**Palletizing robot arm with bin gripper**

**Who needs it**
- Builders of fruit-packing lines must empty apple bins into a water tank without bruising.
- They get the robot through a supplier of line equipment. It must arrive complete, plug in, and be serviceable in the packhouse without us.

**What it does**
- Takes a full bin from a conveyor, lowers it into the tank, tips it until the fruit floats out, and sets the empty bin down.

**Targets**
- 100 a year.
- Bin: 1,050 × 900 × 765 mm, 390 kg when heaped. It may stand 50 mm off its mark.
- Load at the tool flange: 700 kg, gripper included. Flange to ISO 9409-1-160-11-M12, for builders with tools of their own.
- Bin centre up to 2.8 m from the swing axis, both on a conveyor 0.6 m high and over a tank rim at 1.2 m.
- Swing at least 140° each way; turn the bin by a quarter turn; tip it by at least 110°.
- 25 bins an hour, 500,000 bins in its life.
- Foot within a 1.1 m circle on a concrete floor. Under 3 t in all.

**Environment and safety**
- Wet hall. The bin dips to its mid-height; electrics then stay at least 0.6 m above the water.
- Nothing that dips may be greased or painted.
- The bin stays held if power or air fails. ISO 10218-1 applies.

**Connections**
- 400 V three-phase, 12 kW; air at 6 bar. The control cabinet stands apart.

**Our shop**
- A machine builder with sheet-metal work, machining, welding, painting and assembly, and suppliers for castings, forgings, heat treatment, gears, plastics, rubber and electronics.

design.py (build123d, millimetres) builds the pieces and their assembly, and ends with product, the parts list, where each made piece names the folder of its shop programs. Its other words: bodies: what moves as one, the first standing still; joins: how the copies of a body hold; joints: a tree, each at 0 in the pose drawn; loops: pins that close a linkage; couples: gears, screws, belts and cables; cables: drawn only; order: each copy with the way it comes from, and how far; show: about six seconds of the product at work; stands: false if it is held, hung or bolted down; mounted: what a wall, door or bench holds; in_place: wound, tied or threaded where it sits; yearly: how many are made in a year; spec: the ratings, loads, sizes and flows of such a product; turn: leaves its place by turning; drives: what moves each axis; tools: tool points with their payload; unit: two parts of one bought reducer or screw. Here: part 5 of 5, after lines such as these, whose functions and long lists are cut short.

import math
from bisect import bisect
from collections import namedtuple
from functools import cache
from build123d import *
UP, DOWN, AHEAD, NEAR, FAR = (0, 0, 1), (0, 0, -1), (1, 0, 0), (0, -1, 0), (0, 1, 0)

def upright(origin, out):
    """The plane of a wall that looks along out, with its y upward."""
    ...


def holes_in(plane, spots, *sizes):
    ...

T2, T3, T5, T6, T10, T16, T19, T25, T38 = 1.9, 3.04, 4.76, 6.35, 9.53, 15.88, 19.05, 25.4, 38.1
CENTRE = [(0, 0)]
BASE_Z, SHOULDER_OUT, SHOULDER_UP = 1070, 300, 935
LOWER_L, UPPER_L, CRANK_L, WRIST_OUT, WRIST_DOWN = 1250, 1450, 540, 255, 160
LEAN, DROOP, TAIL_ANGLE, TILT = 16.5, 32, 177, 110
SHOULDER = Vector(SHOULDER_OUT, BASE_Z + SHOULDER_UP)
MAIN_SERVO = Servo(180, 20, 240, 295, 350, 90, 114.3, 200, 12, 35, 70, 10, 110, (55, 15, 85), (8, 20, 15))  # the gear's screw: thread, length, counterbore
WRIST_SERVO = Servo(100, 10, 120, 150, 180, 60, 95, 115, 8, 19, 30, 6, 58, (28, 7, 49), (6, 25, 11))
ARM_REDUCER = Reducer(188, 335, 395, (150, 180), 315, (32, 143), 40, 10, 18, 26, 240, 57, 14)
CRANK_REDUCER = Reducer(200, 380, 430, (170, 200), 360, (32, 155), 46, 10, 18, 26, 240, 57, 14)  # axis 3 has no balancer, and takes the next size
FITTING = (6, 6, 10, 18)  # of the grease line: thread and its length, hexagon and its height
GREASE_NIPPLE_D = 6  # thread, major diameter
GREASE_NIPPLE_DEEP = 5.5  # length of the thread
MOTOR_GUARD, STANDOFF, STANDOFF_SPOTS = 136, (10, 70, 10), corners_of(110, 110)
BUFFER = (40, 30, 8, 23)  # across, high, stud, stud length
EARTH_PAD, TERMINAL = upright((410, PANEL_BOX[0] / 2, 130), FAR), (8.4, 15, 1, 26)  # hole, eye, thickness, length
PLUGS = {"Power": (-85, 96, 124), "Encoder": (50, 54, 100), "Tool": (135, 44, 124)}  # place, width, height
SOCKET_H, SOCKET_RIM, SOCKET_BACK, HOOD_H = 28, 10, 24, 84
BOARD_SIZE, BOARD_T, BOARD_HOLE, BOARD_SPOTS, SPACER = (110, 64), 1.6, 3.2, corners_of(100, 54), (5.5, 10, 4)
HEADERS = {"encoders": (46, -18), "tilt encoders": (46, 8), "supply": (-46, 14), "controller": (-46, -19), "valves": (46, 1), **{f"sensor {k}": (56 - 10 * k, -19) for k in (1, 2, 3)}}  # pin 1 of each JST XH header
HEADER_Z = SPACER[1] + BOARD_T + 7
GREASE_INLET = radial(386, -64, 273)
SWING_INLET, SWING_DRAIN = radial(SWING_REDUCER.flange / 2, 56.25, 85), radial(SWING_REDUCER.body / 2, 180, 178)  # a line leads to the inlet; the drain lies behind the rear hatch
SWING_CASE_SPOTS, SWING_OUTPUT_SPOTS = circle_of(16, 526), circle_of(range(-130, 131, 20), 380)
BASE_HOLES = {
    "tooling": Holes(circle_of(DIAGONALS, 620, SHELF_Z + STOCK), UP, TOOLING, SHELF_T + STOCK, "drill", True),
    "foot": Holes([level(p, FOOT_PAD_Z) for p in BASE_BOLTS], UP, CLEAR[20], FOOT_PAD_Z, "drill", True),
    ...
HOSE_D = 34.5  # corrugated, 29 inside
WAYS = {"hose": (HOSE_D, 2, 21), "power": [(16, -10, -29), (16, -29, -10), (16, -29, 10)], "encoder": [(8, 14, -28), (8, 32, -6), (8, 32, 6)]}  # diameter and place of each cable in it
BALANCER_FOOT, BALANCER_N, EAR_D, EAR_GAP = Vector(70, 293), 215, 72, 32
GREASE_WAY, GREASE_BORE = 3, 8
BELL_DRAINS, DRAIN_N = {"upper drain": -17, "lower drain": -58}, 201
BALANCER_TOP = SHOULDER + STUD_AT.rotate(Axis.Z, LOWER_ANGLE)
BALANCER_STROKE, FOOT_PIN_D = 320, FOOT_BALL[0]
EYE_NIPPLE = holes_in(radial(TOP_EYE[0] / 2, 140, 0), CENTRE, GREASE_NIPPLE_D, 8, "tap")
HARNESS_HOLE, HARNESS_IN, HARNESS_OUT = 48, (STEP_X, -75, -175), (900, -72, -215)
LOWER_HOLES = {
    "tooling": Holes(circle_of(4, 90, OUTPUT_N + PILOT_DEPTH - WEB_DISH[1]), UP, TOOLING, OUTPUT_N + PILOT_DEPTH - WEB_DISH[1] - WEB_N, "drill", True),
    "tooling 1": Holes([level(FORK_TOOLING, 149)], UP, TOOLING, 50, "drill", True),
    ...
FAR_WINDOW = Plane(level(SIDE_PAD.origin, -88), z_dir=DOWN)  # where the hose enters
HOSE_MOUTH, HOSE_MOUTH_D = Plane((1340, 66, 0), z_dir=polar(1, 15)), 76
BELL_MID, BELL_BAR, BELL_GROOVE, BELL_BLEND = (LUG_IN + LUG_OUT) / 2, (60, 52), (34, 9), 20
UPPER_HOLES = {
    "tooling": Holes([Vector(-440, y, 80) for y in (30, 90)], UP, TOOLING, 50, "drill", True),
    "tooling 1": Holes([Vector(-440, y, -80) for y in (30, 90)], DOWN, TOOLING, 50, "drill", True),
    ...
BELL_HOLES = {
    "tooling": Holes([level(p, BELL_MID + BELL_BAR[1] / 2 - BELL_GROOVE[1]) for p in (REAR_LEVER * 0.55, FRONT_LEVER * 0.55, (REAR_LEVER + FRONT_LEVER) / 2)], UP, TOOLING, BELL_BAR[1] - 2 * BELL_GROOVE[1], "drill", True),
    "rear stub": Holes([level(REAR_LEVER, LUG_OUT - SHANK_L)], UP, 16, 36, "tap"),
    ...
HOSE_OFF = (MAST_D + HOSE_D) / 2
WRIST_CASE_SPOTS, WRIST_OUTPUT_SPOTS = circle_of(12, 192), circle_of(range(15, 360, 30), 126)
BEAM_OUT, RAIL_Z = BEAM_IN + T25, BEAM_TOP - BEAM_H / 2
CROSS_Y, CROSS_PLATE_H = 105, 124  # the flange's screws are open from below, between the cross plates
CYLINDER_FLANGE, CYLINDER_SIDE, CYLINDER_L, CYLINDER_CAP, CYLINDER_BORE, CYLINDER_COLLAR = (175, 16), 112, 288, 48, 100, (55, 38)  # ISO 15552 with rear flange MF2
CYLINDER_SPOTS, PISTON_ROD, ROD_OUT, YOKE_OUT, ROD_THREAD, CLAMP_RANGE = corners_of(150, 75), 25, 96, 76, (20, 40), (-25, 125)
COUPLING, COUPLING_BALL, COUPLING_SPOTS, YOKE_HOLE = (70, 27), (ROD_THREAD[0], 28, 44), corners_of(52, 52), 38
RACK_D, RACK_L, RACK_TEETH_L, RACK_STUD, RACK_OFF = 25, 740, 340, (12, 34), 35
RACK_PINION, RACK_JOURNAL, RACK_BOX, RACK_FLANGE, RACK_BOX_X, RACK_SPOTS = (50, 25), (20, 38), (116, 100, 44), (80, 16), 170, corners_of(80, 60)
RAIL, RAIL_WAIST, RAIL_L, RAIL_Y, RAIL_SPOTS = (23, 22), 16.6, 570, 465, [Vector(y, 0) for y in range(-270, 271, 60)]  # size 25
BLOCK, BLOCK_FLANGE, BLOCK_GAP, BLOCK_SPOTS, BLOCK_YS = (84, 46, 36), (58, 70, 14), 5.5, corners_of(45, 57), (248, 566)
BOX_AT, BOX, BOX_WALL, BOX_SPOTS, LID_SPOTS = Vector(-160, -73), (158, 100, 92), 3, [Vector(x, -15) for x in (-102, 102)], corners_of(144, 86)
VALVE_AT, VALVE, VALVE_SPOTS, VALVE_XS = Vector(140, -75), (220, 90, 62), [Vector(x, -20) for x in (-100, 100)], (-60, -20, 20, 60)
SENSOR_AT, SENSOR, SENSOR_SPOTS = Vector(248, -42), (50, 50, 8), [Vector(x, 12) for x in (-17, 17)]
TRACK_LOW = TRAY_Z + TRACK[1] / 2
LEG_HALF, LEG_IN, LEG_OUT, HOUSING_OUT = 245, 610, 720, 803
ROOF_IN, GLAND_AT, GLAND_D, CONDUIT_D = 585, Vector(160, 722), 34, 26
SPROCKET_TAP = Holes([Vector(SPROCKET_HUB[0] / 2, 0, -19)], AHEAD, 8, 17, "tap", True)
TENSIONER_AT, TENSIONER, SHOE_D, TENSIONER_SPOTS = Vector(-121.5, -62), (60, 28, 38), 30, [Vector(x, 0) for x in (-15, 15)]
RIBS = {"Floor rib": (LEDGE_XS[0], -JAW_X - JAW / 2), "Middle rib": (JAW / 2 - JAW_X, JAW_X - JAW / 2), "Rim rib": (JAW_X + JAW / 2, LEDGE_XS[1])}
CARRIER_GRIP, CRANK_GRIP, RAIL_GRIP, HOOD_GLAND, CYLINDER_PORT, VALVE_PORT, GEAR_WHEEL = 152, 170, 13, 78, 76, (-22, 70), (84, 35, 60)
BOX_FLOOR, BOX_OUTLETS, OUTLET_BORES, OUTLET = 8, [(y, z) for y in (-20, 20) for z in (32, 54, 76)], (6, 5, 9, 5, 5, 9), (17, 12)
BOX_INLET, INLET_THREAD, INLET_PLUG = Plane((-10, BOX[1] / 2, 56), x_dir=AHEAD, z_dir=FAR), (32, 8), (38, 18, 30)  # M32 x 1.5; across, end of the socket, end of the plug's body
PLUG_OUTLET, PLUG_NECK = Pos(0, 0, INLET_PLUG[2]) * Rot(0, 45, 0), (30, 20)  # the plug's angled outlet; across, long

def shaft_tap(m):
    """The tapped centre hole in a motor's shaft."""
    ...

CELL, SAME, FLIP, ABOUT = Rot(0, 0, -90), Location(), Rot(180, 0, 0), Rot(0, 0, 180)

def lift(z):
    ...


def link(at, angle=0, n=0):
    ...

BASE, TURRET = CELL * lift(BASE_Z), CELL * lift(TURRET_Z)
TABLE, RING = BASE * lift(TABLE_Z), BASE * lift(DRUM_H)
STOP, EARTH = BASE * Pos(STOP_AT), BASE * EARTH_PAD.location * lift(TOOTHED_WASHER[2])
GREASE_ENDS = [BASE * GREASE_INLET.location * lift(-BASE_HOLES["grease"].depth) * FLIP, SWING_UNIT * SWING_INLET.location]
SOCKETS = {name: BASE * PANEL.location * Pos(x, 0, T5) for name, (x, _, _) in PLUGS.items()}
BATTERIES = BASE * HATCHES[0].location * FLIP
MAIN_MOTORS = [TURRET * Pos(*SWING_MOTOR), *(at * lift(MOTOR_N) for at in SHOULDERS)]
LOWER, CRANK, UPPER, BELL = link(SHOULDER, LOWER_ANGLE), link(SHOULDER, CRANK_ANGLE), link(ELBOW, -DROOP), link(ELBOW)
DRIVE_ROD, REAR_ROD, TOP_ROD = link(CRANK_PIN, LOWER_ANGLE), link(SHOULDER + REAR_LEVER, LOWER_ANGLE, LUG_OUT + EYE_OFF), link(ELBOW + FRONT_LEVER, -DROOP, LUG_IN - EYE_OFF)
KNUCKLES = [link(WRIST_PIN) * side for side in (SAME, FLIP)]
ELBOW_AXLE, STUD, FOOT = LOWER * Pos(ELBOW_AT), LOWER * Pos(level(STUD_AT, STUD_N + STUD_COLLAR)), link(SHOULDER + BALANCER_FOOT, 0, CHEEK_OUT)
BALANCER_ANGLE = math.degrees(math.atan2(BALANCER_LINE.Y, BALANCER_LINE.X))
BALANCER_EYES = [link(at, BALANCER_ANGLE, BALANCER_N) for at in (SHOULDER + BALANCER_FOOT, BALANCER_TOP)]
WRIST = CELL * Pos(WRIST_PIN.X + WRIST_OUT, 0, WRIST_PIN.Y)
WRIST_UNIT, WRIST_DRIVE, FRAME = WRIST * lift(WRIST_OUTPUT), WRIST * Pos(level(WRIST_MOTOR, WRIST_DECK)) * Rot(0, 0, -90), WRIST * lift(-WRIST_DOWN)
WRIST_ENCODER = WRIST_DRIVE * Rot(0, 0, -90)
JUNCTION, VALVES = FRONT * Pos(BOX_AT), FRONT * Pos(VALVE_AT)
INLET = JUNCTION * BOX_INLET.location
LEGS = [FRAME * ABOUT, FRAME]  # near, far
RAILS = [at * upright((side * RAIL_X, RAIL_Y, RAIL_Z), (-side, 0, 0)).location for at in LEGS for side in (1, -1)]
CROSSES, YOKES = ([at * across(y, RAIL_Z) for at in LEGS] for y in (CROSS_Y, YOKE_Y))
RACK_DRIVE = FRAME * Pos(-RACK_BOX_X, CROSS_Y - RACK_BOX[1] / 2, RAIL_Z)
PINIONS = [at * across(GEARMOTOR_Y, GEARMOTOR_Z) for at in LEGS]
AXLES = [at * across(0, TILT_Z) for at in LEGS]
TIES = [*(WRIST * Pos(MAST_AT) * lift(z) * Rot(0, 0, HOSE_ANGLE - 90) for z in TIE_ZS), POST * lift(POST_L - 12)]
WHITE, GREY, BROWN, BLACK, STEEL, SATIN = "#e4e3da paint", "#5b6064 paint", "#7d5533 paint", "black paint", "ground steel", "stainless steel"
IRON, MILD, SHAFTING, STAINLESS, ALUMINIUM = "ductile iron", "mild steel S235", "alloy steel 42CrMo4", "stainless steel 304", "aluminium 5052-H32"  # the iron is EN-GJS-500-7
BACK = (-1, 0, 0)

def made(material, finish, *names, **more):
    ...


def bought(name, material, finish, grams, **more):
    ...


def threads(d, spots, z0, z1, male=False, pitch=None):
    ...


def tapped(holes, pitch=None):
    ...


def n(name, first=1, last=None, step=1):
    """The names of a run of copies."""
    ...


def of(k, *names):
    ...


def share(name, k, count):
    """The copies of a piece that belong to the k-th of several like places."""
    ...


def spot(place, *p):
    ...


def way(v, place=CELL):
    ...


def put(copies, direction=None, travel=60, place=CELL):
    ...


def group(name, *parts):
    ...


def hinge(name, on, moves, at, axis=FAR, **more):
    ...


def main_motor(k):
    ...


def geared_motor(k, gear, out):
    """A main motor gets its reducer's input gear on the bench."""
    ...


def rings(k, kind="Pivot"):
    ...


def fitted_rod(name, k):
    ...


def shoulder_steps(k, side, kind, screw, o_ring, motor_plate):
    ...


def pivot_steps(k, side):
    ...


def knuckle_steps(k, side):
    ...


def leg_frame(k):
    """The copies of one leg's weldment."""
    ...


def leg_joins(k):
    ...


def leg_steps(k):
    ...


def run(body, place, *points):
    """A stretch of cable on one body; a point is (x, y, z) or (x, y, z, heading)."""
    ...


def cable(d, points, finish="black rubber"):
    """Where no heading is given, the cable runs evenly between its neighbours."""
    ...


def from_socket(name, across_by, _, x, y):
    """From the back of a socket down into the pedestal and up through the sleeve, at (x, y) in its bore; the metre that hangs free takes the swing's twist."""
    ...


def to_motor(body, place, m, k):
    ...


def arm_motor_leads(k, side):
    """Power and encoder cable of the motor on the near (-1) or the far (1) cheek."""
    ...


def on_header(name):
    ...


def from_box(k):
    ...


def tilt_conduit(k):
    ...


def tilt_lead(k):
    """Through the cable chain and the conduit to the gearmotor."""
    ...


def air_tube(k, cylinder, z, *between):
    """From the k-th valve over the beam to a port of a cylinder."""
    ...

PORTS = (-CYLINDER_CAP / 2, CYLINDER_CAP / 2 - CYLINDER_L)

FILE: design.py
ARM_ROUTE = [
    *run("turret", TURRET, (-15, 105, 190), (-60, 190, 400), (-100, 290, 630), (90, 335, 815)),
    *run("lower arm", LOWER, (250, -45, -262), (*HARNESS_IN, AHEAD), (500, -72, -168), (740, -72, -155), (900, -72, -208, (2, 0, -1)), (1120, -40, -270)),
    *run("upper arm", UPPER, (120, 70, -240), (*FAR_WINDOW.origin, UP), (290, 108, 18), (420, 120, 45), (660, 132, -45), (900, 140, 40), (1090, 120, -25), (1230, 84, 0), (*HOSE_MOUTH.origin, HOSE_MOUTH.z_dir), (1440, 93, 0, HOSE_MOUTH.z_dir))]
# From the mast to the post the hose hangs in a loop of 1280; a quarter turn of the flange either way takes 1060 of it. Its top bends to a radius of three diameters
WRIST_ROUTE = [
    *run("wrist", WRIST, (-90, 42, 25), (10, 62, 4, AHEAD), (110, 52, 6), (203, 32, 100), (220, 48, 210)), *run("wrist", TIES[0], (0, HOSE_OFF, 0, (-1, 0, 6))), *run("wrist", TIES[1], (0, HOSE_OFF, 0, (4, -1, 8))),
    *run("wrist", WRIST, (255, -35, 570), (335, -260, 525), (405, -395, 310), (400, -340, 120)),
    *run("gripper", FRAME, (300, -155, 140)), *run("gripper", TIES[2], (0, HOSE_OFF, 0, (1, -1, 2)))]
BOX_CONDUIT = [*run("gripper", FRAME, (366, -45, 52, NEAR), (366, -85, 51, (0, -12, -1))), *run("gripper", INLET * PLUG_OUTLET, (0, 0, PLUG_NECK[1], DOWN))]
BOX_ROUTE = run("gripper", FRAME, (425, -10, -5), (414, 41, 17), (372, 30, 52)) + BOX_CONDUIT
IN_BOX = run("gripper", INLET, (0, 0, -INLET_THREAD[1], DOWN))
HOSE_ROUTE = from_socket("Tool", 0, *WAYS["hose"]) + ARM_ROUTE + WRIST_ROUTE

MAIN_MOTOR = "AC servo motor 400 V 7 kW 55.7 N m, wound for 4000 rpm at most, flange 180, with 24 V brake 80 N m and absolute encoder"
WRIST_MOTOR_NAME = "AC servo motor 400 V 2 kW 6.4 N m 5000 rpm, flange 100, with 24 V brake 8 N m and absolute encoder"
SWING_GEAR = "hollow cycloidal reducer 200:1, 7000 N m, with main bearings for 44000 N m"
# The reducer of axis 2 bears 9000 N m at a catalogue's 15 rpm, and 22500 in starting and stopping, to which the driver limits the current. Its motor's 12000 N m last 7800 hours at
# the 26 degrees a second of its rated speed; the controller slows a loaded arm to that, and gives the top speed only under 4800 N m. In an emergency stop, all main bearings bear twice their rating.
ARM_GEAR = "cycloidal reducer 270:1, 9000 N m at 15 rpm, 13000 N m at 4.4 rpm, 22500 N m peak, with main bearings for 15000 N m"
# The reducer of axis 3 holds the level upper arm with its full load inside its rating. The driver limits it to 22500 N m too, for which crank, drive rod and pins are sized.
CRANK_GEAR = "cycloidal reducer 340:1, 13000 N m at 15 rpm, 32500 N m peak, with main bearings for 17000 N m"
WRIST_GEAR = "cycloidal reducer 150:1, 1000 N m, with main bearings for 3400 N m"
TILT_GEAR = "right-angle servo gearmotor 400 V 750 W 160:1, 320 N m, with 24 V brake and absolute encoder"
SPRING_UNIT, CYLINDER = "gas spring balancer 115 x 320 stroke, pulling, 20 kN in and 48 kN out, for 70 kN, with charging valve and spherical eyes", "ISO air cylinder 100 x 150, with rear flange, extended rod, lock valves and two position switches, 4712 N at 6 bar"
GUIDE, CABLE_CHAIN, ENCLOSURE = "profile rail size 25, 570 long, with two flanged carriages, 26.5 kN", "cable chain 34 x 56, R 58", "junction box 158 x 100 x 95 with cable glands, IP67"
RACK_SET, GRIPPER_PLUG = "double rack gearbox, module 2.5, 20 teeth, with two round racks 25 x 740, 5 kN", "round hybrid connector M32, socket and angled locking plug, 36 poles, 500 V 10 A, IP67"
ROD_COUPLING = "floating rod coupling M20 x 1.5 with flange, 4 mm and 3 degrees each way, 10 kN"
PIVOT_BEARING, ELBOW_BEARING, RACE_STEEL = "taper roller bearing 32912, 60 x 85 x 17", "taper roller bearing 32918, 90 x 125 x 23", "bearing steel 100Cr6"
# The arm's screws are of class 12.9. All screws but the earth screw go in with medium thread lock, which also seals the carrier screws and grease plugs; no join says so
ARM_SCREWS = {"Base screw": "M20x90", "Base cover screw": "M6x12", "Socket screw": "M4x10", "Board screw": "M3x6", "Swing case screw": "M16x70", "Table screw": "M16x50", "Sleeve screw": "M6x16",
              "Turret screw": "M20x60", "Turret cover screw": "M6x12", "Motor screw": "M12x40", "Carrier screw": "M16x180", "Crank screw": "M16x200", "Plate screw": "M12x80", "Arm cover screw": "M6x12", "Stub screw": "M16x70",
              "Pin screw": "M6x16", "Cap screw": "M6x16", "Elbow screw": "M10x30", "Dome screw": "M6x16", "Stud screw": "M10x20", "Wrist motor screw": "M8x20", "Wrist case screw": "M8x30",
              "Flange screw": "M10x25", "Gripper screw": "M12x35", "Rail screw": "M6x25", "Block screw": "M8x25", "Arm case screw": "M12x40", "Guard screw": "M6x12", "Blanking screw": "M8x10",
              "Gear screw": "M8x20", "Wrist gear screw": "M6x25"}
A2_SCREWS = {"Tensioner screw": "ISO4762 M6x20", "Cylinder screw": "ISO4762 M12x40", "Lid screw": "ISO4762 M4x12", "Fitting screw": "ISO4762 M6x16", "Gearmotor screw": "ISO4762 M8x20",
             "Shaft screw": "ISO4762 M12x25", "Tray screw": "ISO7380 M6x12", "Cable chain screw": "ISO7380 M6x12", "Leg cover screw": "ISO7380 M6x10", "Shroud screw": "ISO7380 M6x8",
             "Panel screw": "ISO7380 M6x10", "Earth screw": "ISO4762 M8x12", "Mast screw": "ISO4026 M8x16", "Sprocket screw": "ISO4026 M8x16", "Rack housing screw": "ISO4762 M8x40",
             "Coupling screw": "ISO4762 M8x40", "Rack nut": "ISO4032 M12"}
SIDES = {1: "near", 2: "far"}
PARKED = {"swing": 0, "lower arm": 0, "upper arm": 0, "flange": 0, "near tilt": 0, "far tilt": 0}
LIFTED = {**PARKED, "lower arm": 8, "upper arm": -25, "near tilt": -TILT, "far tilt": -TILT}
SWUNG = {**LIFTED, "swing": -75, "flange": 90}

product = {
    "name": "Four-axis palletizing robot arm with bin-tipping gripper",
    "yearly": 100,
    "pieces": {
        **made(MILD, GREY, "Pedestal foot", "Pedestal tube", "Pedestal top", "Connector plate", "Base cover"),
        **made(IRON, GREY, "Base"),
        **made(IRON, WHITE, "Turret", "Motor plate", "Crank motor plate", "Lower arm", "Drive crank", "Drive rod", "Upper arm", "Bell crank", "Rear levelling rod", "Top levelling rod"),
        **made("aluminium A356", WHITE, "Wrist housing"),  # heat-treated to T6
        **made(STAINLESS, SATIN, "Hose mast", "Pivot shim", "Elbow shim", "Wrist shim"),
        **made("structural steel S355", WHITE, "Swing table"),
        **made(ALUMINIUM, WHITE, "Top plate", "Arch", "Beam", "Frame web", "Cross plate", "Tray"),
        **made("aluminium 6061-T6", WHITE, "Hose post"),
        **made(SHAFTING, "blackened steel", "Stop post", "Balancer stud"),
        **made(MILD, WHITE, "Stop ring", "Front cover", "Side cover", "Round cover", "Oval cover"),
        **made("steel C45", WHITE, "Pivot cap", "Dome cap", "Elbow cap", "Tool flange"),
        **made("steel C45", "blackened steel", "Cable sleeve", "Elbow retainer", "Centring ring"),
        **made(SHAFTING, STEEL, "Stub pin", "Clevis pin", "Clevis sleeve", "Elbow shaft", "Elbow sleeve", "Wrist shaft", "Wrist spacer", "Balancer pin"),
        **made(ALUMINIUM, BLACK, "Rating plate", "Motor guard"),
        **made(STAINLESS, SATIN, "Leg side", "Leg wall", "Leg roof", "Leg back", "Leg sole", "Yoke", "Gearmotor plate", "End frame", "End cover", "Hub rib", "Cover bar", "Chain cover", "Foot guard",
               "Neck rib", "Hub plate", "Block seat", "Chain bracket", "Tilt hub", "Stub shaft", "Cradle plate", "Jaw bar", "Jaw hook", "Ledge", *RIBS),
        **made(ALUMINIUM, BROWN, "Leg shroud", "Shroud panel"),
        **made("FR4", "green plastic", "Battery board", "Gripper board"),
        "Main motor stator": bought(MAIN_MOTOR, "steel", BLACK, 18000),
        "Main motor rotor": bought(MAIN_MOTOR, "steel", STEEL, 11000, threads=tapped(shaft_tap(MAIN_SERVO))),
        "Main motor brake": bought(MAIN_MOTOR, "steel", BLACK, 4500, threads=threads(6, STANDOFF_SPOTS, MAIN_SERVO.brake, MAIN_SERVO.brake - STANDOFF[2] - 2)),
        "Main motor encoder": bought(MAIN_MOTOR, "aluminium", BLACK, 900),
        "Wrist motor stator": bought(WRIST_MOTOR_NAME, "steel", BLACK, 3600),
        "Wrist motor rotor": bought(WRIST_MOTOR_NAME, "steel", STEEL, 1700, threads=tapped(shaft_tap(WRIST_SERVO))),
        "Wrist motor brake": bought(WRIST_MOTOR_NAME, "steel", BLACK, 900),
        "Wrist motor encoder": bought(WRIST_MOTOR_NAME, "aluminium", BLACK, 250),
        "Swing reducer case": bought(SWING_GEAR, "steel", "blackened steel", 72000, threads=tapped(holes_in(SWING_INLET, CENTRE, FITTING[0], 10)) + tapped(holes_in(SWING_DRAIN, CENTRE, GREASE_BORE, 12))),
        "Swing reducer carrier": bought(SWING_GEAR, "steel", STEEL, 85000, threads=threads(16, SWING_OUTPUT_SPOTS, 0, 32)),
        "Swing reducer disc": bought(SWING_GEAR, RACE_STEEL, STEEL, 20000),
        "Swing reducer seal": bought(SWING_GEAR, "rubber FKM", "black rubber", 350),
        "Swing input gear": bought(SWING_GEAR, "steel", STEEL, 850),
        "Arm reducer case": bought(ARM_GEAR, "steel", "blackened steel", 27500),
        "Arm reducer carrier": bought(ARM_GEAR, "steel", STEEL, 39000),
        "Arm reducer disc": bought(ARM_GEAR, RACE_STEEL, STEEL, 21100),
        "Arm input gear": bought(ARM_GEAR, "steel", STEEL, 850),
        "Crank reducer case": bought(CRANK_GEAR, "steel", "blackened steel", 33000),
        "Crank reducer carrier": bought(CRANK_GEAR, "steel", STEEL, 50000),
        "Crank reducer disc": bought(CRANK_GEAR, RACE_STEEL, STEEL, 33800),
        "Crank input gear": bought(CRANK_GEAR, "steel", STEEL, 850),
        "Wrist reducer case": bought(WRIST_GEAR, "steel", "blackened steel", 7500),
        "Wrist reducer carrier": bought(WRIST_GEAR, "steel", STEEL, 4600, threads=threads(10, WRIST_OUTPUT_SPOTS, 0, 21)),
        "Wrist reducer disc": bought(WRIST_GEAR, RACE_STEEL, STEEL, 800),
        "Wrist input gear": bought(WRIST_GEAR, "steel", STEEL, 100),
        "Balancer tube": bought(SPRING_UNIT, "steel", WHITE, 15000),
        "Balancer rod": bought(SPRING_UNIT, "steel", "blackened steel", 7200, threads=tapped(EYE_NIPPLE)),
        "Balancer valve": bought(SPRING_UNIT, "steel", "blackened steel", 7),
        "Balancer foot ball": bought(SPRING_UNIT, RACE_STEEL, "chrome", 130),
        "Balancer top ball": bought(SPRING_UNIT, RACE_STEEL, "chrome", 120),
        "Pivot bearing outer ring": bought(PIVOT_BEARING, RACE_STEEL, STEEL, 100),
        "Pivot bearing inner ring": bought(PIVOT_BEARING, RACE_STEEL, STEEL, 190),
        "Elbow bearing outer ring": bought(ELBOW_BEARING, RACE_STEEL, STEEL, 280),
        "Elbow bearing inner ring": bought(ELBOW_BEARING, RACE_STEEL, STEEL, 540),
        "Pivot seal": bought("rotary shaft seal 70 x 85 x 6", "rubber NBR", "black rubber", 18),
        "Elbow seal": bought("rotary shaft seal 100 x 125 x 10", "rubber NBR", "black rubber", 55),
        "Input seal": bought("rotary shaft seal 55 x 72 x 8", "rubber FKM", "black rubber", 22),
        "Wrist seal": bought("rotary shaft seal 28 x 40 x 7", "rubber FKM", "black rubber", 8),
        "Plate O-ring": {"bought": "ORING 326x4"},
        "Crank O-ring": {"bought": "ORING 355x4"},
        "Swing O-ring": {"bought": "ORING 78x3"},
        "Sleeve O-ring": {"bought": "ORING 90x3"},
        "Wrist O-ring": {"bought": "ORING 173x2"},
        "Buffer": bought("urethane buffer 40 x 30 with M8 stud", "polyurethane rubber", "black rubber", 70, threads=threads(BUFFER[2], CENTRE, 0, -BUFFER[3], True)),
        "Stop sleeve": bought("urethane sleeve 47 x 58 x 30", "polyurethane rubber", "black rubber", 33),
        "Earth washer": bought("toothed lock washer DIN 6798 A 8.4", STAINLESS, SATIN, 1),
        "Earth terminal": bought("crimp ring terminal M8, 6 mm2", "copper", "zinc steel", 3),

        **{f"{name} {part}": bought(f"heavy-duty connector, socket and plug with locking levers and cable gland, {rating}", "aluminium", "#7a7e82 paint", grams) for part, grams in (("socket", 450), ("plug", 600))
           for name, rating in (("Power", "24 + 12 poles, 690 V 70 A"), ("Signal", "42 poles, 250 V 10 A"), ("Tool", "40 poles, 500 V 16 A, with air contact"))},
        "Board spacer": bought("hexagon standoff M3 x 10, male and female", "brass", "brass", 2, threads=threads(3, CENTRE, 0, -SPACER[2], True) + threads(3, CENTRE, SPACER[1], 3)),
        "Guard standoff": bought("hexagon standoff M6 x 70, male and female", "steel", "blackened steel", 46, threads=threads(6, CENTRE, 0, -STANDOFF[2], True) + threads(6, CENTRE, STANDOFF[1], STANDOFF[1] - STANDOFF[2] - 3)),
        "Grease nipple": bought("grease nipple M6, DIN 71412 A, straight", "zinc steel", "zinc steel", 3.1, threads=threads(GREASE_NIPPLE_D, CENTRE, 0, -GREASE_NIPPLE_DEEP, True)),
        "Grease fitting": bought("grease line fitting M6, for a tube of 6", "brass", "brass", 11, threads=threads(FITTING[0], CENTRE, 0, -FITTING[1], True)),
        "Gripper socket": bought(GRIPPER_PLUG, "aluminium", BLACK, 55, threads=threads(INLET_THREAD[0], CENTRE, 0, -INLET_THREAD[1], True, 1.5)),
        "Gripper plug": bought(GRIPPER_PLUG, "aluminium", BLACK, 50),
        "Rail": bought(GUIDE, "bearing steel", STEEL, 1830),
        "Rail block": bought(GUIDE, "bearing steel", STEEL, 590, threads=threads(8, BLOCK_SPOTS, BLOCK[2], BLOCK[2] - BLOCK_FLANGE[2])),
        "Rack housing": bought(RACK_SET, "aluminium", "aluminium", 1150, threads=tapped(holes_in(upright((0, RACK_BOX[1] / 2, 0), FAR), RACK_SPOTS, 8, RACK_FLANGE[1]))),
        "Rack pinion": bought(RACK_SET, "steel", STEEL, 420),
        "Rack": bought(RACK_SET, "steel", "chrome", 2800, threads=threads(RACK_STUD[0], CENTRE, 0, RACK_STUD[1], True)),
        "Clamp cylinder": bought(CYLINDER, "aluminium", "aluminium", 4500),
        "Clamp piston rod": bought(CYLINDER, "stainless steel", "chrome", 1550, threads=threads(ROD_THREAD[0], CENTRE, ROD_OUT, ROD_OUT + ROD_THREAD[1], True, 1.5)),
        "Coupling housing": bought(ROD_COUPLING, "stainless steel", SATIN, 700, threads=threads(8, COUPLING_SPOTS, 0, COUPLING[1])),
        "Coupling ball": bought(ROD_COUPLING, "stainless steel", "chrome", 220, threads=threads(ROD_THREAD[0], CENTRE, -COUPLING_BALL[1] / 2, COUPLING_BALL[1] / 2, False, 1.5)),
        "Tilt gearmotor": bought(TILT_GEAR, "aluminium", BLACK, 9500),
        "Tilt gearmotor shaft": bought(TILT_GEAR, "steel", STEEL, 1600),
        "Small sprocket": bought("stainless sprocket 16B-1, 15 teeth, bore 30 with keyway", STAINLESS, SATIN, 1750, threads=tapped(SPROCKET_TAP)),
        "Large sprocket": bought("stainless sprocket 16B-1, 30 teeth, square bore 40", STAINLESS, SATIN, 4500),
        "Roller chain": bought("stainless roller chain 16B-1, 88 pitches, with hardened stainless pins and rollers, breaks at 40 kN", STAINLESS, SATIN, 6070),  # it dips into the fruit's water, and runs without grease
        "Tilt bush": bought("flanged polymer bush 50 x 55 x 30, flange 63", "acetal (POM)", "white plastic", 25),
        "Chain tensioner": bought("chain tensioner for 16B-1, polyethylene shoe set by a locked screw, 30 stroke", "aluminium", "black plastic", 250, threads=threads(6, TENSIONER_SPOTS, 0, -14)),
        "Cable chain run": bought(CABLE_CHAIN, "PA6-GF30", "black plastic", 300),
        "Cable chain loop": bought(CABLE_CHAIN, "PA6-GF30", "black plastic", 450),
        "Cable clamp": bought("cable clamp insert 84 x 20, split, for seven cables", "rubber EPDM", "black rubber", 85),
        "Hose grommet": bought("grommet 34.5 x 48", "rubber EPDM", "black rubber", 24),
        "Elbow grommet": bought("grommet 34.5 x 76", "rubber EPDM", "black rubber", 90),
        "Conduit grommet": bought("grommet 26 x 34", "rubber EPDM", "black rubber", 6),
        "Cable tie": bought("cable tie 4.8 wide for a bundle of 50", "PA6", "white plastic", 1),
        "Conduit tie": bought("cable tie 4.8 wide for a bundle of 30", "PA6", "white plastic", 1),
        "Shroud strap": bought("rubber strap 22 x 3", "rubber EPDM", "black rubber", 95),
        "Junction box": bought(ENCLOSURE, "aluminium", WHITE, 700, threads=threads(4, LID_SPOTS, BOX[2], BOX[2] - 12) + threads(3, BOARD_SPOTS, BOX_FLOOR, 1) + tapped(holes_in(BOX_INLET, CENTRE, *INLET_THREAD), 1.5)),
        "Junction box lid": bought("lid for junction box 158 x 100", "aluminium", WHITE, 130),
        "Valve terminal": bought("valve terminal, four solenoid valves 24 V 2 W, with pressure switch", "aluminium", "#2c2e31 paint", 1500),
        "Bin sensor": bought("photoelectric sensor 24 V 0.5 W, IP67", "ABS", "black plastic", 40),
        "Bin": bought("fruit bin 1050 x 900 x 765, steel frame with plastic liner", "galvanised steel", "#b9b7ba plastic", 38000, prop=True),
        **{name: {"bought": f"ISO4762 {size}", "finish": "blackened steel"} for name, size in ARM_SCREWS.items()},
        **{name: {"bought": size, "material": STAINLESS, "finish": SATIN} for name, size in A2_SCREWS.items()},
        "Ring screw": {"bought": "ISO10642 M10x35"},
        "Gripper washer": {"bought": "ISO7089 M12"},
        "Tray nut": {"bought": "CLINCH M6", "material": STAINLESS, "finish": SATIN},
        "Wall nut": {"bought": "CLINCH M6", "material": "hardened stainless steel A286", "finish": SATIN},  # the kind that is made for stainless sheet
        "Grease plug": {"bought": "ISO4026 M8x8"},
        **{name: {"bought": "ISO4026 M6x8"} for name in ("Dome plug", "Vent plug")},
        "Stop screw": {"bought": "ISO4026 M12x25"},
        "Plate rivet": {"bought": "RIVET 3x5", "material": "aluminium", "finish": "aluminium"},
        "Dowel": {"bought": "ISO2338 12x30"},
        "Rod nut": bought("piston rod nut M20 x 1.5", STAINLESS, SATIN, 35, threads=threads(ROD_THREAD[0], CENTRE, 10, 0, False, 1.5)),
        "Stud washer": bought("shaft end washer 11 x 42 x 5", "steel C45", "blackened steel", 50),
        "Rack washer": bought("large washer ISO7093 M12, 37 x 3", STAINLESS, SATIN, 22),
        "Shaft washer": bought("shaft end washer 13 x 60 x 5", STAINLESS, SATIN, 105),
    },
    "bodies": {  # the reducers' discs go round with their carriers, and also orbit in them
        "base": n("Base"),
        "turret": [*of(1, "Turret", "Swing table", "Swing reducer carrier", "Swing O-ring", "Cable sleeve", "Cable clamp", "Front cover", "Rating plate", "Balancer pin", "Stub pin", "Stub screw", "Pivot shim", "Pivot cap"), *n("Swing reducer disc", 1, 2),
                   *n("Table screw", 1, 14), *n("Sleeve screw", 1, 4), *n("Dowel", 1, 2), *n("Turret screw", 1, 10), *n("Side cover", 1, 2), *n("Turret cover screw", 1, 14), *n("Buffer", 1, 2), *n("Plate rivet", 1, 4),
                   *main_motor(1), *main_motor(2), *main_motor(3), *n("Motor screw", 1, 12), *n("Input seal", 1, 3), *of(1, "Arm reducer case", "Crank reducer case", "Plate O-ring", "Crank O-ring", "Motor plate", "Crank motor plate"),
                   *n("Plate screw", 1, 32), *n("Grease plug", 3, 8), *n("Pin screw", 9, 10), *n("Cap screw", 1, 6), *n("Pivot bearing inner ring", 5, 6),
                   *of(1, "Grease nipple", "Balancer foot ball"), *n("Sleeve O-ring", 1, 2), *n("Arm case screw", 1, 16), *n("Guard standoff", 1, 8), *n("Motor guard", 1, 2), *n("Guard screw", 1, 8)],
        "lower arm": [*of(1, "Lower arm", "Hose grommet", "Arm reducer carrier", "Round cover", "Elbow shaft", "Elbow sleeve", "Elbow shim", "Elbow retainer", "Balancer stud", "Stud washer", "Stud screw", "Balancer top ball", "Blanking screw"), *n("Arm reducer disc", 1, 2),
                      *share("Carrier screw", 1, ARM_REDUCER.posts), *n("Arm cover screw", 1, 4), *n("Elbow screw", 1, 9), *n("Elbow bearing inner ring", 1, 4)],
        "crank": [*of(1, "Drive crank", "Clevis pin", "Clevis sleeve", "Crank reducer carrier"), *of(5, "Pivot shim", "Pivot cap", "Grease nipple"), *n("Crank reducer disc", 1, 2), *n("Crank screw", 1, CRANK_REDUCER.posts), *n("Pin screw", 1, 4),
                  *n("Cap screw", 25, 30), *n("Pivot bearing inner ring", 1, 2)],
        **{name.lower(): [*n(name), *share("Pivot bearing outer ring", k, 4), *share("Pivot seal", k, 4)] for k, name in enumerate(("Drive rod", "Rear levelling rod", "Top levelling rod"), 1)},
        "upper arm": [*of(1, "Upper arm", "Elbow grommet", "Wrist shaft"), *of(2, "Clevis pin", "Clevis sleeve", "Round cover"), *of(6, "Pivot shim", "Pivot cap", "Grease nipple"), "Pivot cap-7", *n("Oval cover", 1, 2), *n("Arm cover screw", 5, 16), *n("Pin screw", 5, 8),
                      *n("Cap screw", 31, 42), *n("Pivot bearing inner ring", 3, 4), *n("Pivot bearing inner ring", 13, 14), *n("Wrist spacer", 1, 2), *n("Elbow bearing outer ring", 1, 2), *n("Elbow seal", 1, 2),
                      "Grease nipple-10", *n("Vent plug", 1, 2)],
        "bell crank": [*of(1, "Bell crank", "Elbow cap", "Dome plug"), "Dome cap-3", "Elbow seal-3", *n("Dome screw", 13, 24), *n("Elbow bearing outer ring", 3, 4), *n("Stub pin", 2, 3), *n("Stub screw", 2, 3),
                       *n("Pivot shim", 2, 3), *n("Pivot cap", 2, 3), *n("Grease nipple", 2, 3), *n("Cap screw", 7, 18), *n("Pivot bearing inner ring", 7, 10), "Grease nipple-11", *n("Vent plug", 3, 4), *n("Blanking screw", 2, 3)],
        "balancer tube": of(1, "Balancer tube", "Balancer valve"),
        "balancer rod": ["Balancer rod-1", "Grease nipple-12"],
        "wrist": [*of(1, "Wrist housing", "Hose mast", "Wrist motor stator", "Wrist motor brake", "Wrist motor encoder", "Wrist seal", "Wrist O-ring", "Wrist reducer case", "Mast screw"), *of(4, "Stub pin", "Stub screw", "Pivot shim", "Pivot cap", "Grease nipple"),
                  *n("Cable tie", 1, 2), *n("Grease plug", 1, 2), *n("Wrist motor screw", 1, 4), *n("Wrist case screw", 1, 12), *n("Cap screw", 19, 24), *n("Pivot bearing inner ring", 11, 12), *n("Pivot bearing outer ring", 13, 14),
                  *n("Pivot seal", 13, 14), *n("Wrist shim", 1, 2), *n("Dome cap", 1, 2), *n("Dome screw", 1, 12), *n("Grease nipple", 7, 8)],
        "gripper": [*of(1, "Tool flange", "Wrist reducer carrier", "Top plate", "Bin sensor", "Junction box", "Junction box lid", "Gripper board", "Valve terminal", "Hose post"), "Dowel-3", "Cable tie-3",
                    *(c for name in ("Wrist reducer disc", "Beam", "Frame web", "Cross plate", "Tray", "Clamp cylinder", "Cable chain run", "Cable chain screw") for c in n(name, 1, 2)), *n("Cable chain screw", 5, 6),
                    *n("Flange screw", 1, 12), *n("Gripper washer", 1, 11), *n("Gripper screw", 1, 11), *n("Tray nut", 1, 4), *n("Arch", 1, 4), *n("Tray screw", 1, 10), *n("Rail screw", 1, 4 * len(RAIL_SPOTS)), *n("Cylinder screw", 1, 8), *n("Lid screw", 1, 4),
                    *n("Fitting screw", 1, 6), *n("Board spacer", 5, 8), *n("Board screw", 5, 8), *n("Rail", 1, 4), *n("Rack housing screw", 1, 4), *of(1, "Rack housing", "Centring ring", "Gripper socket", "Gripper plug")],
        "clamp pinion": n("Rack pinion"),
        **{f"{side} leg": [*leg_frame(k), *of(k, "Clamp piston rod", "Rod nut", "Rack", "Rack nut", "Conduit tie", "Cable chain loop", "End cover", "Chain cover", "Foot guard", "Leg shroud", "Shroud panel", "Shroud strap", "Tilt gearmotor", "Roller chain", "Chain tensioner", "Conduit grommet"),
                           *share("Rail block", k, 4), *share("Block seat", k, 4), *share("Block screw", k, 16), *share("Cable chain screw", k, 4)[2:], *share("Leg cover screw", k, 8), *(c for name in ("Shroud screw", "Panel screw", "Wall nut") for c in share(name, k, 4)),
                           *of(k, "Coupling housing", "Coupling ball", "Rack washer"), *share("Coupling screw", k, 4), *share("Gearmotor screw", k, 4), *share("Tensioner screw", k, 2), *share("Tilt bush", k, 2)] for k, side in SIDES.items()},
        **{f"{side} cradle": [*of(k, "Cradle plate", "Stub shaft", *RIBS, "Large sprocket", "Shaft washer", "Shaft screw"), *share("Jaw bar", k, 2), *share("Jaw hook", k, 4), *share("Ledge", k, 2),
                              *(n("Bin") if k == 1 else [])] for k, side in SIDES.items()},
        **{f"{side} pinion": of(k, "Tilt gearmotor shaft", "Small sprocket", "Sprocket screw") for k, side in SIDES.items()},
        "swing rotor": ["Main motor rotor-1", "Swing input gear-1", "Gear screw-1"],
        "lower arm rotor": ["Main motor rotor-2", "Arm input gear-1", "Gear screw-2"],
        "upper arm rotor": ["Main motor rotor-3", "Crank input gear-1", "Gear screw-3"],
        "flange rotor": ["Wrist motor rotor-1", "Wrist input gear-1", "Wrist gear screw-1"],
    },
    "joins": [
        ["Pedestal tube-1", "Pedestal foot-1", "weld"], ["Pedestal tube-1", "Pedestal top-1", "weld"],  # MAG fillet welds
        *([part, beam, "weld"] for beam in n("Beam", 1, 2) for part in n("Arch", 1, 4) + n("Cross plate", 1, 2)),  # MIG fillet welds
        *([f"Frame web-{k}", part, "weld"] for k in SIDES for part in (f"Beam-{k}", "Top plate-1", *n("Arch", 1, 4))),
        *(["Top plate-1", arch, "weld"] for arch in n("Arch", 2, 3)), ["Hose post-1", "Top plate-1", "weld"],
        ["Cable tie-1", "Hose mast-1", "tie"], ["Cable tie-2", "Hose mast-1", "tie"], ["Cable tie-3", "Hose post-1", "tie"], *([*of(k, "Conduit tie", "Cable chain loop"), "tie"] for k in SIDES),
        *leg_joins(1), *leg_joins(2),
        *([part, host, "press"] for k, host in enumerate(of(1, "Drive rod", "Rear levelling rod", "Top levelling rod"), 1) for name in ("Pivot bearing outer ring", "Pivot seal") for part in share(name, k, 4)),
        *([part, "Upper arm-1", "press"] for part in (*n("Elbow bearing outer ring", 1, 2), *n("Elbow seal", 1, 2))),
        *([part, "Bell crank-1", "press"] for part in (*n("Elbow bearing outer ring", 3, 4), "Elbow seal-3")),
        *([part, "Wrist housing-1", "press"] for part in (*n("Pivot seal", 13, 14), "Wrist seal-1")),
        *([dowel, "Turret-1", "press"] for dowel in n("Dowel", 1, 2)), ["Input seal-1", "Swing table-1", "press"], *([seal, "Swing reducer carrier-1", "press"] for seal in n("Sleeve O-ring", 1, 2)),
        ["Input seal-2", "Motor plate-1", "press"], ["Input seal-3", "Crank motor plate-1", "press"], ["Dowel-3", "Tool flange-1", "press"],
        ["Rating plate-1", "Front cover-1", "glue"], ["Cable clamp-1", "Cable sleeve-1", "press"], ["Hose grommet-1", "Lower arm-1", "snap"],
        ["Elbow grommet-1", "Upper arm-1", "snap"], ["Stop sleeve-1", "Stop post-1", "press"], ["Balancer stud-1", "Lower arm-1", "press"], *([nut, "Tray-2", "press"] for nut in n("Tray nut", 1, 4)),
    ],
    "joints": [
        hinge("swing", "base", "turret", TABLE, UP, range=[-160, 160]),
        hinge("lower arm", "turret", "lower arm", LOWER, range=[-46 - LEAN, 95 - LEAN]),
        hinge("upper arm", "turret", "crank", CRANK, range=[-15 - DROOP, 110 - DROOP], after={"lower arm": 55 - LEAN}),  # the controller keeps 35 to 160 degrees between the arms
        hinge("elbow", "lower arm", "upper arm", UPPER),
        hinge("crank pin", "crank", "drive rod", DRIVE_ROD),
        hinge("bell crank", "lower arm", "bell crank", BELL * lift(BELL_MID)),
        hinge("rear rod pin", "turret", "rear levelling rod", REAR_ROD),
        hinge("top rod pin", "bell crank", "top levelling rod", TOP_ROD),
        hinge("wrist pivot", "upper arm", "wrist", KNUCKLES[0]),
        hinge("balancer foot", "turret", "balancer tube", link(SHOULDER + BALANCER_FOOT, 0, BALANCER_N)),
        {"name": "balancer", "type": "slide", "on": "balancer tube", "moves": "balancer rod", "at": spot(link(BALANCER_TOP, 0, BALANCER_N)), "axis": way(AHEAD, link(SHOULDER, BALANCER_ANGLE)), "range": [-7, BALANCER_STROKE]},
        hinge("flange", "wrist", "gripper", WRIST_UNIT, UP, range=[-360, 360]),  # the arm's own range; with this gripper's hose on, the controller's safe limit is 90 degrees each way
        # The two tilt servos are geared together in the controller, and the bin lies in both cradles; the clamps close past 0 only on a narrower bin
        *({"name": f"{side} clamp", "type": "slide", "on": "gripper", "moves": f"{side} leg", "at": spot(YOKES[k - 1]), "axis": way(FAR, LEGS[k - 1]), "range": CLAMP_RANGE} for k, side in SIDES.items()),
        hinge("clamp pinion", "gripper", "clamp pinion", RACK_DRIVE, UP),
        *(hinge(f"{side} tilt", f"{side} leg", f"{side} cradle", AXLES[k - 1] * lift(LEG_IN), range=[-TILT, 130 - TILT]) for k, side in SIDES.items()),
        *(hinge(f"{side} pinion", f"{side} leg", f"{side} pinion", PINIONS[k - 1]) for k, side in SIDES.items()),
        hinge("swing rotor", "turret", "swing rotor", MAIN_MOTORS[0], UP),
        hinge("lower arm rotor", "turret", "lower arm rotor", MAIN_MOTORS[1]),
        hinge("upper arm rotor", "turret", "upper arm rotor", MAIN_MOTORS[2]),
        hinge("flange rotor", "wrist", "flange rotor", WRIST_DRIVE, UP),
    ],
    "loops": [{"between": pair, "at": spot(at), "axis": way(FAR)} for pair, at in (
        (["drive rod", "upper arm"], DRIVE_ROD * Pos(LOWER_L, 0)), (["rear levelling rod", "bell crank"], REAR_ROD * Pos(LOWER_L, 0)),
        (["top levelling rod", "wrist"], TOP_ROD * Pos(UPPER_L, 0)), (["balancer rod", "lower arm"], link(BALANCER_TOP, 0, BALANCER_N)))],
    "couples": [
        {"follows": "swing rotor", "drive": "swing", "ratio": 200, "between": ["Swing input gear-1", "Swing reducer carrier-1"], "unit": True},
        {"follows": "lower arm rotor", "drive": "lower arm", "ratio": 270, "between": ["Arm input gear-1", "Arm reducer carrier-1"], "unit": True},
        {"follows": "upper arm rotor", "drive": "upper arm", "ratio": 340, "between": ["Crank input gear-1", "Crank reducer carrier-1"], "unit": True},
        {"follows": "flange rotor", "drive": "flange", "ratio": 150, "between": ["Wrist input gear-1", "Wrist reducer carrier-1"], "unit": True},
        {"follows": "clamp pinion", "drive": "near clamp", "ratio": 360 / (math.pi * RACK_PINION[0]), "between": ["Rack pinion-1", "Rack-1"], "unit": True},
        {"follows": "far clamp", "drive": "clamp pinion", "ratio": math.pi * RACK_PINION[0] / 360, "between": ["Rack-2", "Rack pinion-1"], "unit": True},
        *({"follows": f"{side} pinion", "drive": f"{side} tilt", "between": of(k, "Small sprocket", "Large sprocket"), "belt": f"Roller chain-{k}"} for k, side in SIDES.items()),
    ],
    "drives": [
        {"joint": "swing", "by": of(1, "Main motor stator", "Main motor rotor"), "rated": 7000, "peak": 17500, "speed": 75, "brake": True},
        {"joint": "lower arm", "by": of(2, "Main motor stator", "Main motor rotor"), "rated": 12000, "peak": 22500, "speed": 65, "brake": True},
        {"joint": "upper arm", "by": of(3, "Main motor stator", "Main motor rotor"), "rated": 13000, "peak": 22500, "speed": 65, "brake": True},
        {"joint": "flange", "by": of(1, "Wrist motor stator", "Wrist motor rotor"), "rated": 800, "peak": 2400, "speed": 170, "brake": True},
        *({"joint": f"{side} clamp", "by": of(k, "Clamp cylinder", "Clamp piston rod"), "rated": 4400, "peak": 4700, "speed": 100, "brake": False} for k, side in SIDES.items()),
        *({"joint": f"{side} tilt", "by": of(k, "Tilt gearmotor", "Tilt gearmotor shaft"), "rated": 600, "peak": 1200, "speed": 30, "brake": True} for k, side in SIDES.items()),
    ],
    "tools": [{"on": "Tool flange-1", "at": spot(FRAME), "payload_kg": 390}],  # a heaped bin, which with the 300 kg gripper keeps within the arm's rated 700; it hangs 1 m under the flange
    # Supply rails, all from the controller's cabinet and fused there; each motor's cable has an earth core, and the base an earth wire of its own:
    #   400 V three-phase from its servo drivers, by the power plug: axes 1 to 3, 29 A rated and 66 A peak each, on 4 x 6 mm2; axis 4, 6 A and 18 A, on 4 x 1.5 mm2.
    #   400 V from two auxiliary-axis drivers, by the tool plug, the gripper plug and the junction box: each tilt gearmotor, 2.3 A and 7 A, on 4 x 1 mm2, with brake and encoder pairs.
    #   24 V 6 A for the brakes, on a pair in each motor's power cable, each from a brake output of its own.
    #   5 V 1 A for the six encoders (RS-485): the arm's by the signal plug, the tilt's by the tool plug. While the cabinet is off, the battery board's two 3.6 V 2.6 Ah cells
    #   keep all six turn counters at 3.4 V for over two years, by a lead to each of these sockets.
    #   24 V 1 A by the tool plug to the gripper board, which switches the four valves and passes on the bin sensor, the cylinders' four switches and the pressure switch. Air at 6 bar comes in the same hose.
    # The stop buttons and the fence's gate switch are wired to the cabinet, where they open the drivers' contactors and drop all brakes; the cylinders' lock valves keep the bin clamped.
    "cables": [
        *(cable(26, run("base", SOCKETS[name], (0, -high / 2 - 22, HOOD_GLAND, NEAR)) + run("base", CELL, (560, 1.2 * y + 30, 800), (560, 1.2 * y + 30, 150, DOWN), (700, 1.2 * y + 30, 13, AHEAD))) for name, (y, _, high) in PLUGS.items()),
        cable(5, run("base", EARTH, (0, -TERMINAL[3], 3.8, NEAR)) + run("base", CELL, (470, 205, BASE_Z + 55), (540, 212, 800), (555, 212, 150, DOWN), (700, 212, 2.5, AHEAD)), "#7fa52b plastic"),
        cable(6, run("base", BATTERIES, (*HEADERS["encoders"], HEADER_Z, UP)) + run("base", BASE, (110, -300, 135), (315, -60, 165)) + run("base", SOCKETS["Encoder"], (0, 30, -SOCKET_BACK, UP))),
        cable(4, run("base", BATTERIES, (*HEADERS["tilt encoders"], HEADER_Z, UP)) + run("base", BASE, (120, -290, 95), (300, -60, 85), (330, 100, 95)) + run("base", SOCKETS["Tool"], (0, -30, -SOCKET_BACK, UP))),
        cable(6, run("base", GREASE_ENDS[0], (0, 0, FITTING[3], UP)) + run("base", GREASE_ENDS[1], (0, 0, FITTING[3], DOWN)), "light grey plastic"),  # the grease line
        cable(16, from_socket("Power", -18, *WAYS["power"][0]) + run("turret", TURRET, (-20, -95, 105), (-110, -175, 140), (-150, -200, 170)) + to_motor("turret", MAIN_MOTORS[0], MAIN_SERVO, 0)),
        cable(8, from_socket("Encoder", -15, *WAYS["encoder"][0]) + run("turret", TURRET, (-10, -100, 200), (-100, -145, 310)) + to_motor("turret", MAIN_MOTORS[0], MAIN_SERVO, 1)),
        *arm_motor_leads(1, -1), *arm_motor_leads(2, 1),
        cable(HOSE_D, HOSE_ROUTE),  # the hose, in which the wrist's and the gripper's leads lie
        cable(CONDUIT_D, BOX_CONDUIT),
        cable(12, from_socket("Power", 36, *WAYS["hose"]) + ARM_ROUTE + to_motor("wrist", WRIST_DRIVE, WRIST_SERVO, 0)),
        cable(8, from_socket("Encoder", 15, *WAYS["hose"]) + ARM_ROUTE + run("wrist", WRIST, (-40, 72, 112)) + to_motor("wrist", WRIST_ENCODER, WRIST_SERVO, 1)),
        *(cable(d, HOSE_ROUTE + BOX_ROUTE) for d in (4, 6, 9, 9)),  # they end in the gripper's plug, so that the gripper comes off as a unit
        *(cable(d, IN_BOX + on_header(name)) for d, name in ((4, "supply"), (6, "controller"))),
        cable(8, HOSE_ROUTE + run("gripper", FRAME, (395, -15, -25), (345, 15, -55)) + run("gripper", VALVES, (22 - VALVE[0] / 2, 20, 20, AHEAD)), "light grey plastic"),
        cable(9, IN_BOX + from_box(5) + run("gripper", FRAME, (384, -30, -98, DOWN), (378, -77, TRACK_LOW, NEAR)) + tilt_lead(1), "grey rubber"),
        cable(9, IN_BOX + from_box(2) + run("gripper", FRAME, (378, 30, TRACK_LOW, FAR)) + tilt_lead(2), "grey rubber"),
        *(cable(CONDUIT_D, tilt_conduit(k)) for k in SIDES),
        cable(6, on_header("valves") + from_box(0) + run("gripper", VALVES, (22 - VALVE[0] / 2, -20, 20, AHEAD)), "grey rubber"),
        cable(5, on_header("sensor 3") + from_box(3) + run("gripper", FRAME, (315, -44, -53, BACK), (268, -44, -53, BACK), (244, -95, -48)) + run("gripper", CROSSES[0], *((SENSOR_AT.X, y, T25 + 11, NEAR) for y in (50, SENSOR_AT.Y + SENSOR[1] / 2))), "grey rubber"),
        *(cable(5, on_header(name) + from_box(k) + run("gripper", FRAME, (320, 8 * side - 30, -50, BACK), (255, 8 * side - 30, -50, BACK), (140, 120 * side, -55), (20, 290 * side, RAIL_Z + CYLINDER_SIDE / 2, BACK)), "grey rubber") for name, k, side in (("sensor 2", 4, -1), ("sensor 1", 1, 1))),
        air_tube(0, 1, PORTS[0], (160, 370, -105)), air_tube(1, 1, PORTS[1], (150, 205, -105)),
        *(air_tube(k, 0, port, *((x, y, RAIL_Z, NEAR) for y in (CROSS_Y + T25, -CROSS_Y - T25))) for k, port, x in ((2, PORTS[1], RACK_BOX_X - 10), (3, PORTS[0], RACK_BOX_X + 10))),
    ],
    # Each input gear is sold with its reducer, is fitted to its motor and enters with that. The bin is picked up in use, not built in
    "order": [
        put(n("Pedestal foot")), put(n("Pedestal tube"), UP), put(n("Pedestal top"), UP), put(n("Base"), UP), put(n("Base screw", 1, 12), UP, 100),
        put(n("Earth washer"), FAR, 300), put(n("Earth terminal"), FAR, 300), put(n("Earth screw"), FAR, 300),
        group("panel", put(n("Connector plate")), put(of(1, "Power socket", "Signal socket", "Tool socket"), AHEAD), put(n("Socket screw", 1, 6), AHEAD)),
        put(["@panel"], AHEAD), put(n("Base cover screw", 1, 6), AHEAD), put(of(1, "Power plug", "Signal plug", "Tool plug"), AHEAD),
        group("batteries", put(n("Base cover")), put(n("Board spacer", 1, 4), FAR), put(n("Battery board"), FAR), put(n("Board screw", 1, 4), FAR)),
        put(["@batteries"], NEAR), put(n("Base cover screw", 7, 10), NEAR), {"put": n("Grease fitting"), "path": [way(UP, GREASE_ENDS[0]) * 150, way(UP) * 100]}, put(n("Grease nipple", 9), GREASE_INLET.z_dir),
        put([*of(1, "Swing reducer case", "Swing reducer carrier"), *n("Swing reducer disc", 1, 2), *n("Swing reducer seal", 1, 2)], UP, 250), put(n("Swing case screw", 1, 16), UP, 200),
        put(n("Swing O-ring"), UP), {"put": n("Sleeve O-ring", 1, 2), "in_place": "opened"}, put(n("Grease fitting", 2), UP, 20, GREASE_ENDS[1]),
        put(n("Grease plug", 9), BACK, 200), put(n("Base cover", 2), BACK), put(n("Base cover screw", 11, 14), BACK),
        put(n("Stop ring"), UP, 100), put(n("Ring screw", 1, 8), UP), put(n("Stop post"), UP, 360), put(n("Stop screw"), BASE_HOLES["stop"].out), put(n("Stop sleeve"), UP),
        group("table", put(n("Swing table")), put(n("Input seal"), UP)), put(["@table"], UP), put(n("Table screw", 1, 14), UP),
        put(n("Cable sleeve"), UP, 260), put(n("Sleeve screw", 1, 4), UP), put(n("Cable clamp"), UP), geared_motor(1, n("Swing input gear"), DOWN), put(["@motor 1"], UP, 100), put(n("Motor screw", 1, 4), UP, 400),
        put(n("Turret"), UP, 420), put(n("Turret screw", 1, 10), UP, 80), put(n("Buffer", 1, 2), AHEAD, 400),
        *({"put": n("Dowel", k), "path": [way(UP) * 60, way(side) * 400]} for k, side in ((1, AHEAD), (2, BACK))),

        group("front cover", put(n("Front cover")), put(n("Rating plate"), AHEAD), put(n("Plate rivet", 1, 4), AHEAD)), {"put": ["@front cover"], "path": [way(AHEAD) * 12, way(UP) * 7, way(AHEAD) * 300]}, put(n("Turret cover screw", 1, 6), AHEAD),
        *(step for k, side in ((1, NEAR), (2, FAR)) for step in ({"put": n("Side cover", k), "path": [way(side) * 20, way(UP) * 30, way(side) * 150]}, put(n("Turret cover screw", 4 * k + 3, 4 * k + 6), side))),
        group("lower arm", put(n("Lower arm")), put(n("Balancer stud"), NEAR, 100), put(n("Blanking screw"), LOWER_HOLES["spare"].out, 40, LOWER),
              put(n("Hose grommet"), BACK, 40, LOWER), put(n("Drive crank"), FAR, 450, LOWER), put(n("Round cover"), NEAR, 40, LOWER), put(n("Arm cover screw", 1, 4), NEAR, 40, LOWER)),
        put(["@lower arm"], UP, 650), *shoulder_steps(1, NEAR, "Arm", "Carrier screw", "Plate O-ring", "Motor plate"), *shoulder_steps(2, FAR, "Crank", "Crank screw", "Crank O-ring", "Crank motor plate"),
        # The balancer goes in empty, so that its rod slides by hand. It gets its 26 bar of nitrogen through the valve when the arm is complete, and is let down before a pin is drawn.
        {**put(of(1, "Balancer tube", "Balancer rod", "Balancer valve", "Balancer foot ball", "Balancer top ball"), NEAR, 120), "turn": {"at": spot(STUD), "axis": way(FAR), "angle": 12}},
        put(n("Balancer pin"), NEAR, 100), put(n("Pin screw", 9, 10), NEAR), put(n("Stud washer"), NEAR), put(n("Stud screw"), NEAR), put(n("Grease nipple", 12), EYE_NIPPLE.out, 30, BALANCER_EYES[1]),
        group("upper arm", put(n("Upper arm")), put(rings(1, "Elbow"), NEAR), put(n("Elbow seal"), NEAR), put(rings(2, "Elbow"), FAR), put(n("Elbow seal", 2), FAR),
              put(["Grease nipple-10", *n("Vent plug", 1, 2)], UPPER_HOLES["grease"].out, 30, UPPER),
              put(n("Elbow grommet"), FAR), put(n("Round cover", 2), NEAR), put(n("Arm cover screw", 5, 8), NEAR), put(n("Oval cover", 1, 2), FAR, 40, UPPER), put(n("Arm cover screw", 9, 16), FAR, 40, UPPER)),
        put(["@upper arm"], AHEAD, 300, LOWER), put(n("Elbow shaft"), FAR, 520), put(n("Elbow screw", 1, 6), FAR), put(n("Elbow sleeve"), NEAR, 220),
        fitted_rod("Drive rod", 1), put(["@drive rod"], AHEAD, 250, CRANK), put(n("Clevis pin", 1, 2), FAR, 200), put(n("Pin screw", 1, 8), FAR), put(n("Clevis sleeve", 1, 2), NEAR, 80),
        *pivot_steps(5, NEAR), *pivot_steps(6, NEAR),
        group("wrist reducer", put([*of(1, "Wrist reducer case", "Wrist reducer carrier"), *n("Wrist reducer disc", 1, 2)]), put(n("Wrist O-ring"), UP, 100)),
        group("wrist motor", put(of(1, "Wrist motor stator", "Wrist motor rotor", "Wrist motor brake", "Wrist motor encoder")), put(n("Wrist input gear"), DOWN), put(n("Wrist gear screw"), DOWN)),
        group("tool flange", put(n("Tool flange")), put(n("Dowel", 3), DOWN)),
        group("wrist", put(n("Wrist housing")), put(n("Wrist seal"), DOWN, 100), put(n("Grease plug", 1, 2), UP, 400),
              put(["@wrist reducer"], DOWN, 120), put(n("Wrist case screw", 1, 12), DOWN),
              put(["@wrist motor"], UP, 450), put(n("Wrist motor screw", 1, 4), UP, 420),
              put(["@tool flange"], DOWN), put(n("Flange screw", 1, 12), DOWN), put(n("Hose mast"), UP, 180), put(n("Mast screw"), AHEAD), put(n("Stub pin", 4), NEAR), put(n("Stub screw", 4), NEAR, 120)),
        put(["@wrist"], AHEAD, 300), *knuckle_steps(2, FAR), put(n("Wrist shaft"), FAR, 300), *knuckle_steps(1, NEAR), put(n("Pivot cap", 7), NEAR), put(share("Cap screw", 7, 6), NEAR),
        *(step for k, side in ((1, NEAR), (2, FAR)) for step in (put(n("Wrist shim", k), side), put(n("Dome cap", k), side), put(share("Dome screw", k, 6) + n("Grease nipple", 6 + k), side))),
        fitted_rod("Top levelling rod", 3), put(["@top levelling rod"], NEAR, 100), *pivot_steps(4, NEAR),
        group("bell crank", put(n("Bell crank")), put(rings(3, "Elbow"), NEAR), put(rings(4, "Elbow"), FAR), put(n("Elbow seal", 3), FAR),
              *(put([copy], BELL_HOLES[port].out, 30, BELL) for copy, port in zip(("Grease nipple-11", "Vent plug-3", *n("Blanking screw", 2, 3)), ("grease", "vent", *BELL_DRAINS))),
              put(n("Stub pin", 2), NEAR), put(n("Stub screw", 2), NEAR, 120), put(n("Stub pin", 3), FAR), put(n("Stub screw", 3), FAR, 120)),
        put(["@bell crank"], NEAR, 150), put(n("Elbow shim"), NEAR), put(n("Elbow retainer"), NEAR), put(n("Elbow screw", 7, 9), NEAR), put(["Elbow cap-1", "Dome cap-3"], NEAR), put(n("Dome screw", 13, 24) + ["Dome plug-1", "Vent plug-4"], NEAR), *pivot_steps(3, FAR),
        put(n("Stub pin"), NEAR), put(n("Stub screw"), NEAR, 120), fitted_rod("Rear levelling rod", 2), put(["@rear levelling rod"], NEAR, 100), *pivot_steps(1, NEAR), *pivot_steps(2, NEAR),
        group("front tray", put(n("Tray", 2)), put(n("Tray nut", 1, 4), DOWN)),
        group("gripper frame", put(n("Top plate")), put(n("Hose post"), AHEAD), put(n("Arch", 2), NEAR), put(n("Arch", 3), FAR), put(n("Frame web", 1, 2), DOWN), put(n("Beam", 1, 2), DOWN), put(["Arch-1", "Arch-4"], UP), put(n("Cross plate", 1, 2), DOWN, 150),
              put(n("Centring ring"), UP), *(step for k, rail in enumerate(RAILS, 1) for step in (put(n("Rail", k), UP, 40, rail), put(share("Rail screw", k, len(RAIL_SPOTS)), UP, 40, rail))),
              put(of(1, "Rack housing", "Rack pinion"), DOWN, 150), put(n("Rack housing screw", 1, 4), FAR),
              *(step for k, side in ((1, NEAR), (2, FAR)) for step in (put(of(k, "Clamp cylinder", "Clamp piston rod"), DOWN, 150), put(share("Cylinder screw", k, 4), side))),
              put(n("Bin sensor"), DOWN), put(n("Fitting screw", 5, 6), NEAR), put(n("Rack"), NEAR, 1100), put(n("Rack", 2), FAR, 1100),
              put(n("Tray"), BACK), put(n("Tray screw", 1, 5), BACK, 30), put(["@front tray"], AHEAD), put(n("Tray screw", 6, 10), AHEAD, 30)),
        put(["@gripper frame"], DOWN), put(n("Gripper washer", 1, 11), DOWN), put(n("Gripper screw", 1, 11), DOWN),
        *leg_steps(1), put(n("Bin"), FAR, 100), *leg_steps(2),
        put(of(1, "Junction box", "Valve terminal"), AHEAD, 120), put(n("Fitting screw", 1, 4), AHEAD, 120), put(n("Board spacer", 5, 8), AHEAD, 120), put(n("Gripper board"), AHEAD, 120),
        put(n("Board screw", 5, 8), AHEAD, 120), put(n("Junction box lid"), AHEAD), put(n("Lid screw", 1, 4), AHEAD), put(n("Gripper socket"), UP), put(n("Gripper plug"), UP),
        {"put": n("Cable tie", 1, 3) + n("Conduit tie", 1, 2), "in_place": "tied"},
    ],
    "show": [{"move": LIFTED, "seconds": 1.5}, {"move": SWUNG, "seconds": 1.2}, {"move": {**SWUNG, "lower arm": 30, "upper arm": 14}, "seconds": 1},
             {"move": SWUNG, "seconds": 1}, {"move": LIFTED, "seconds": 1.2}, {"move": PARKED, "seconds": 1.5}],
    "stands": False,
    "mounted": n("Pedestal foot"),  # by twelve M24 resin anchors in the flange outside the tube
    "spec": {"grams": (1650 + 430 + 300 + 40) * 1000,
             "volts": 400, "watts": 12000},
}
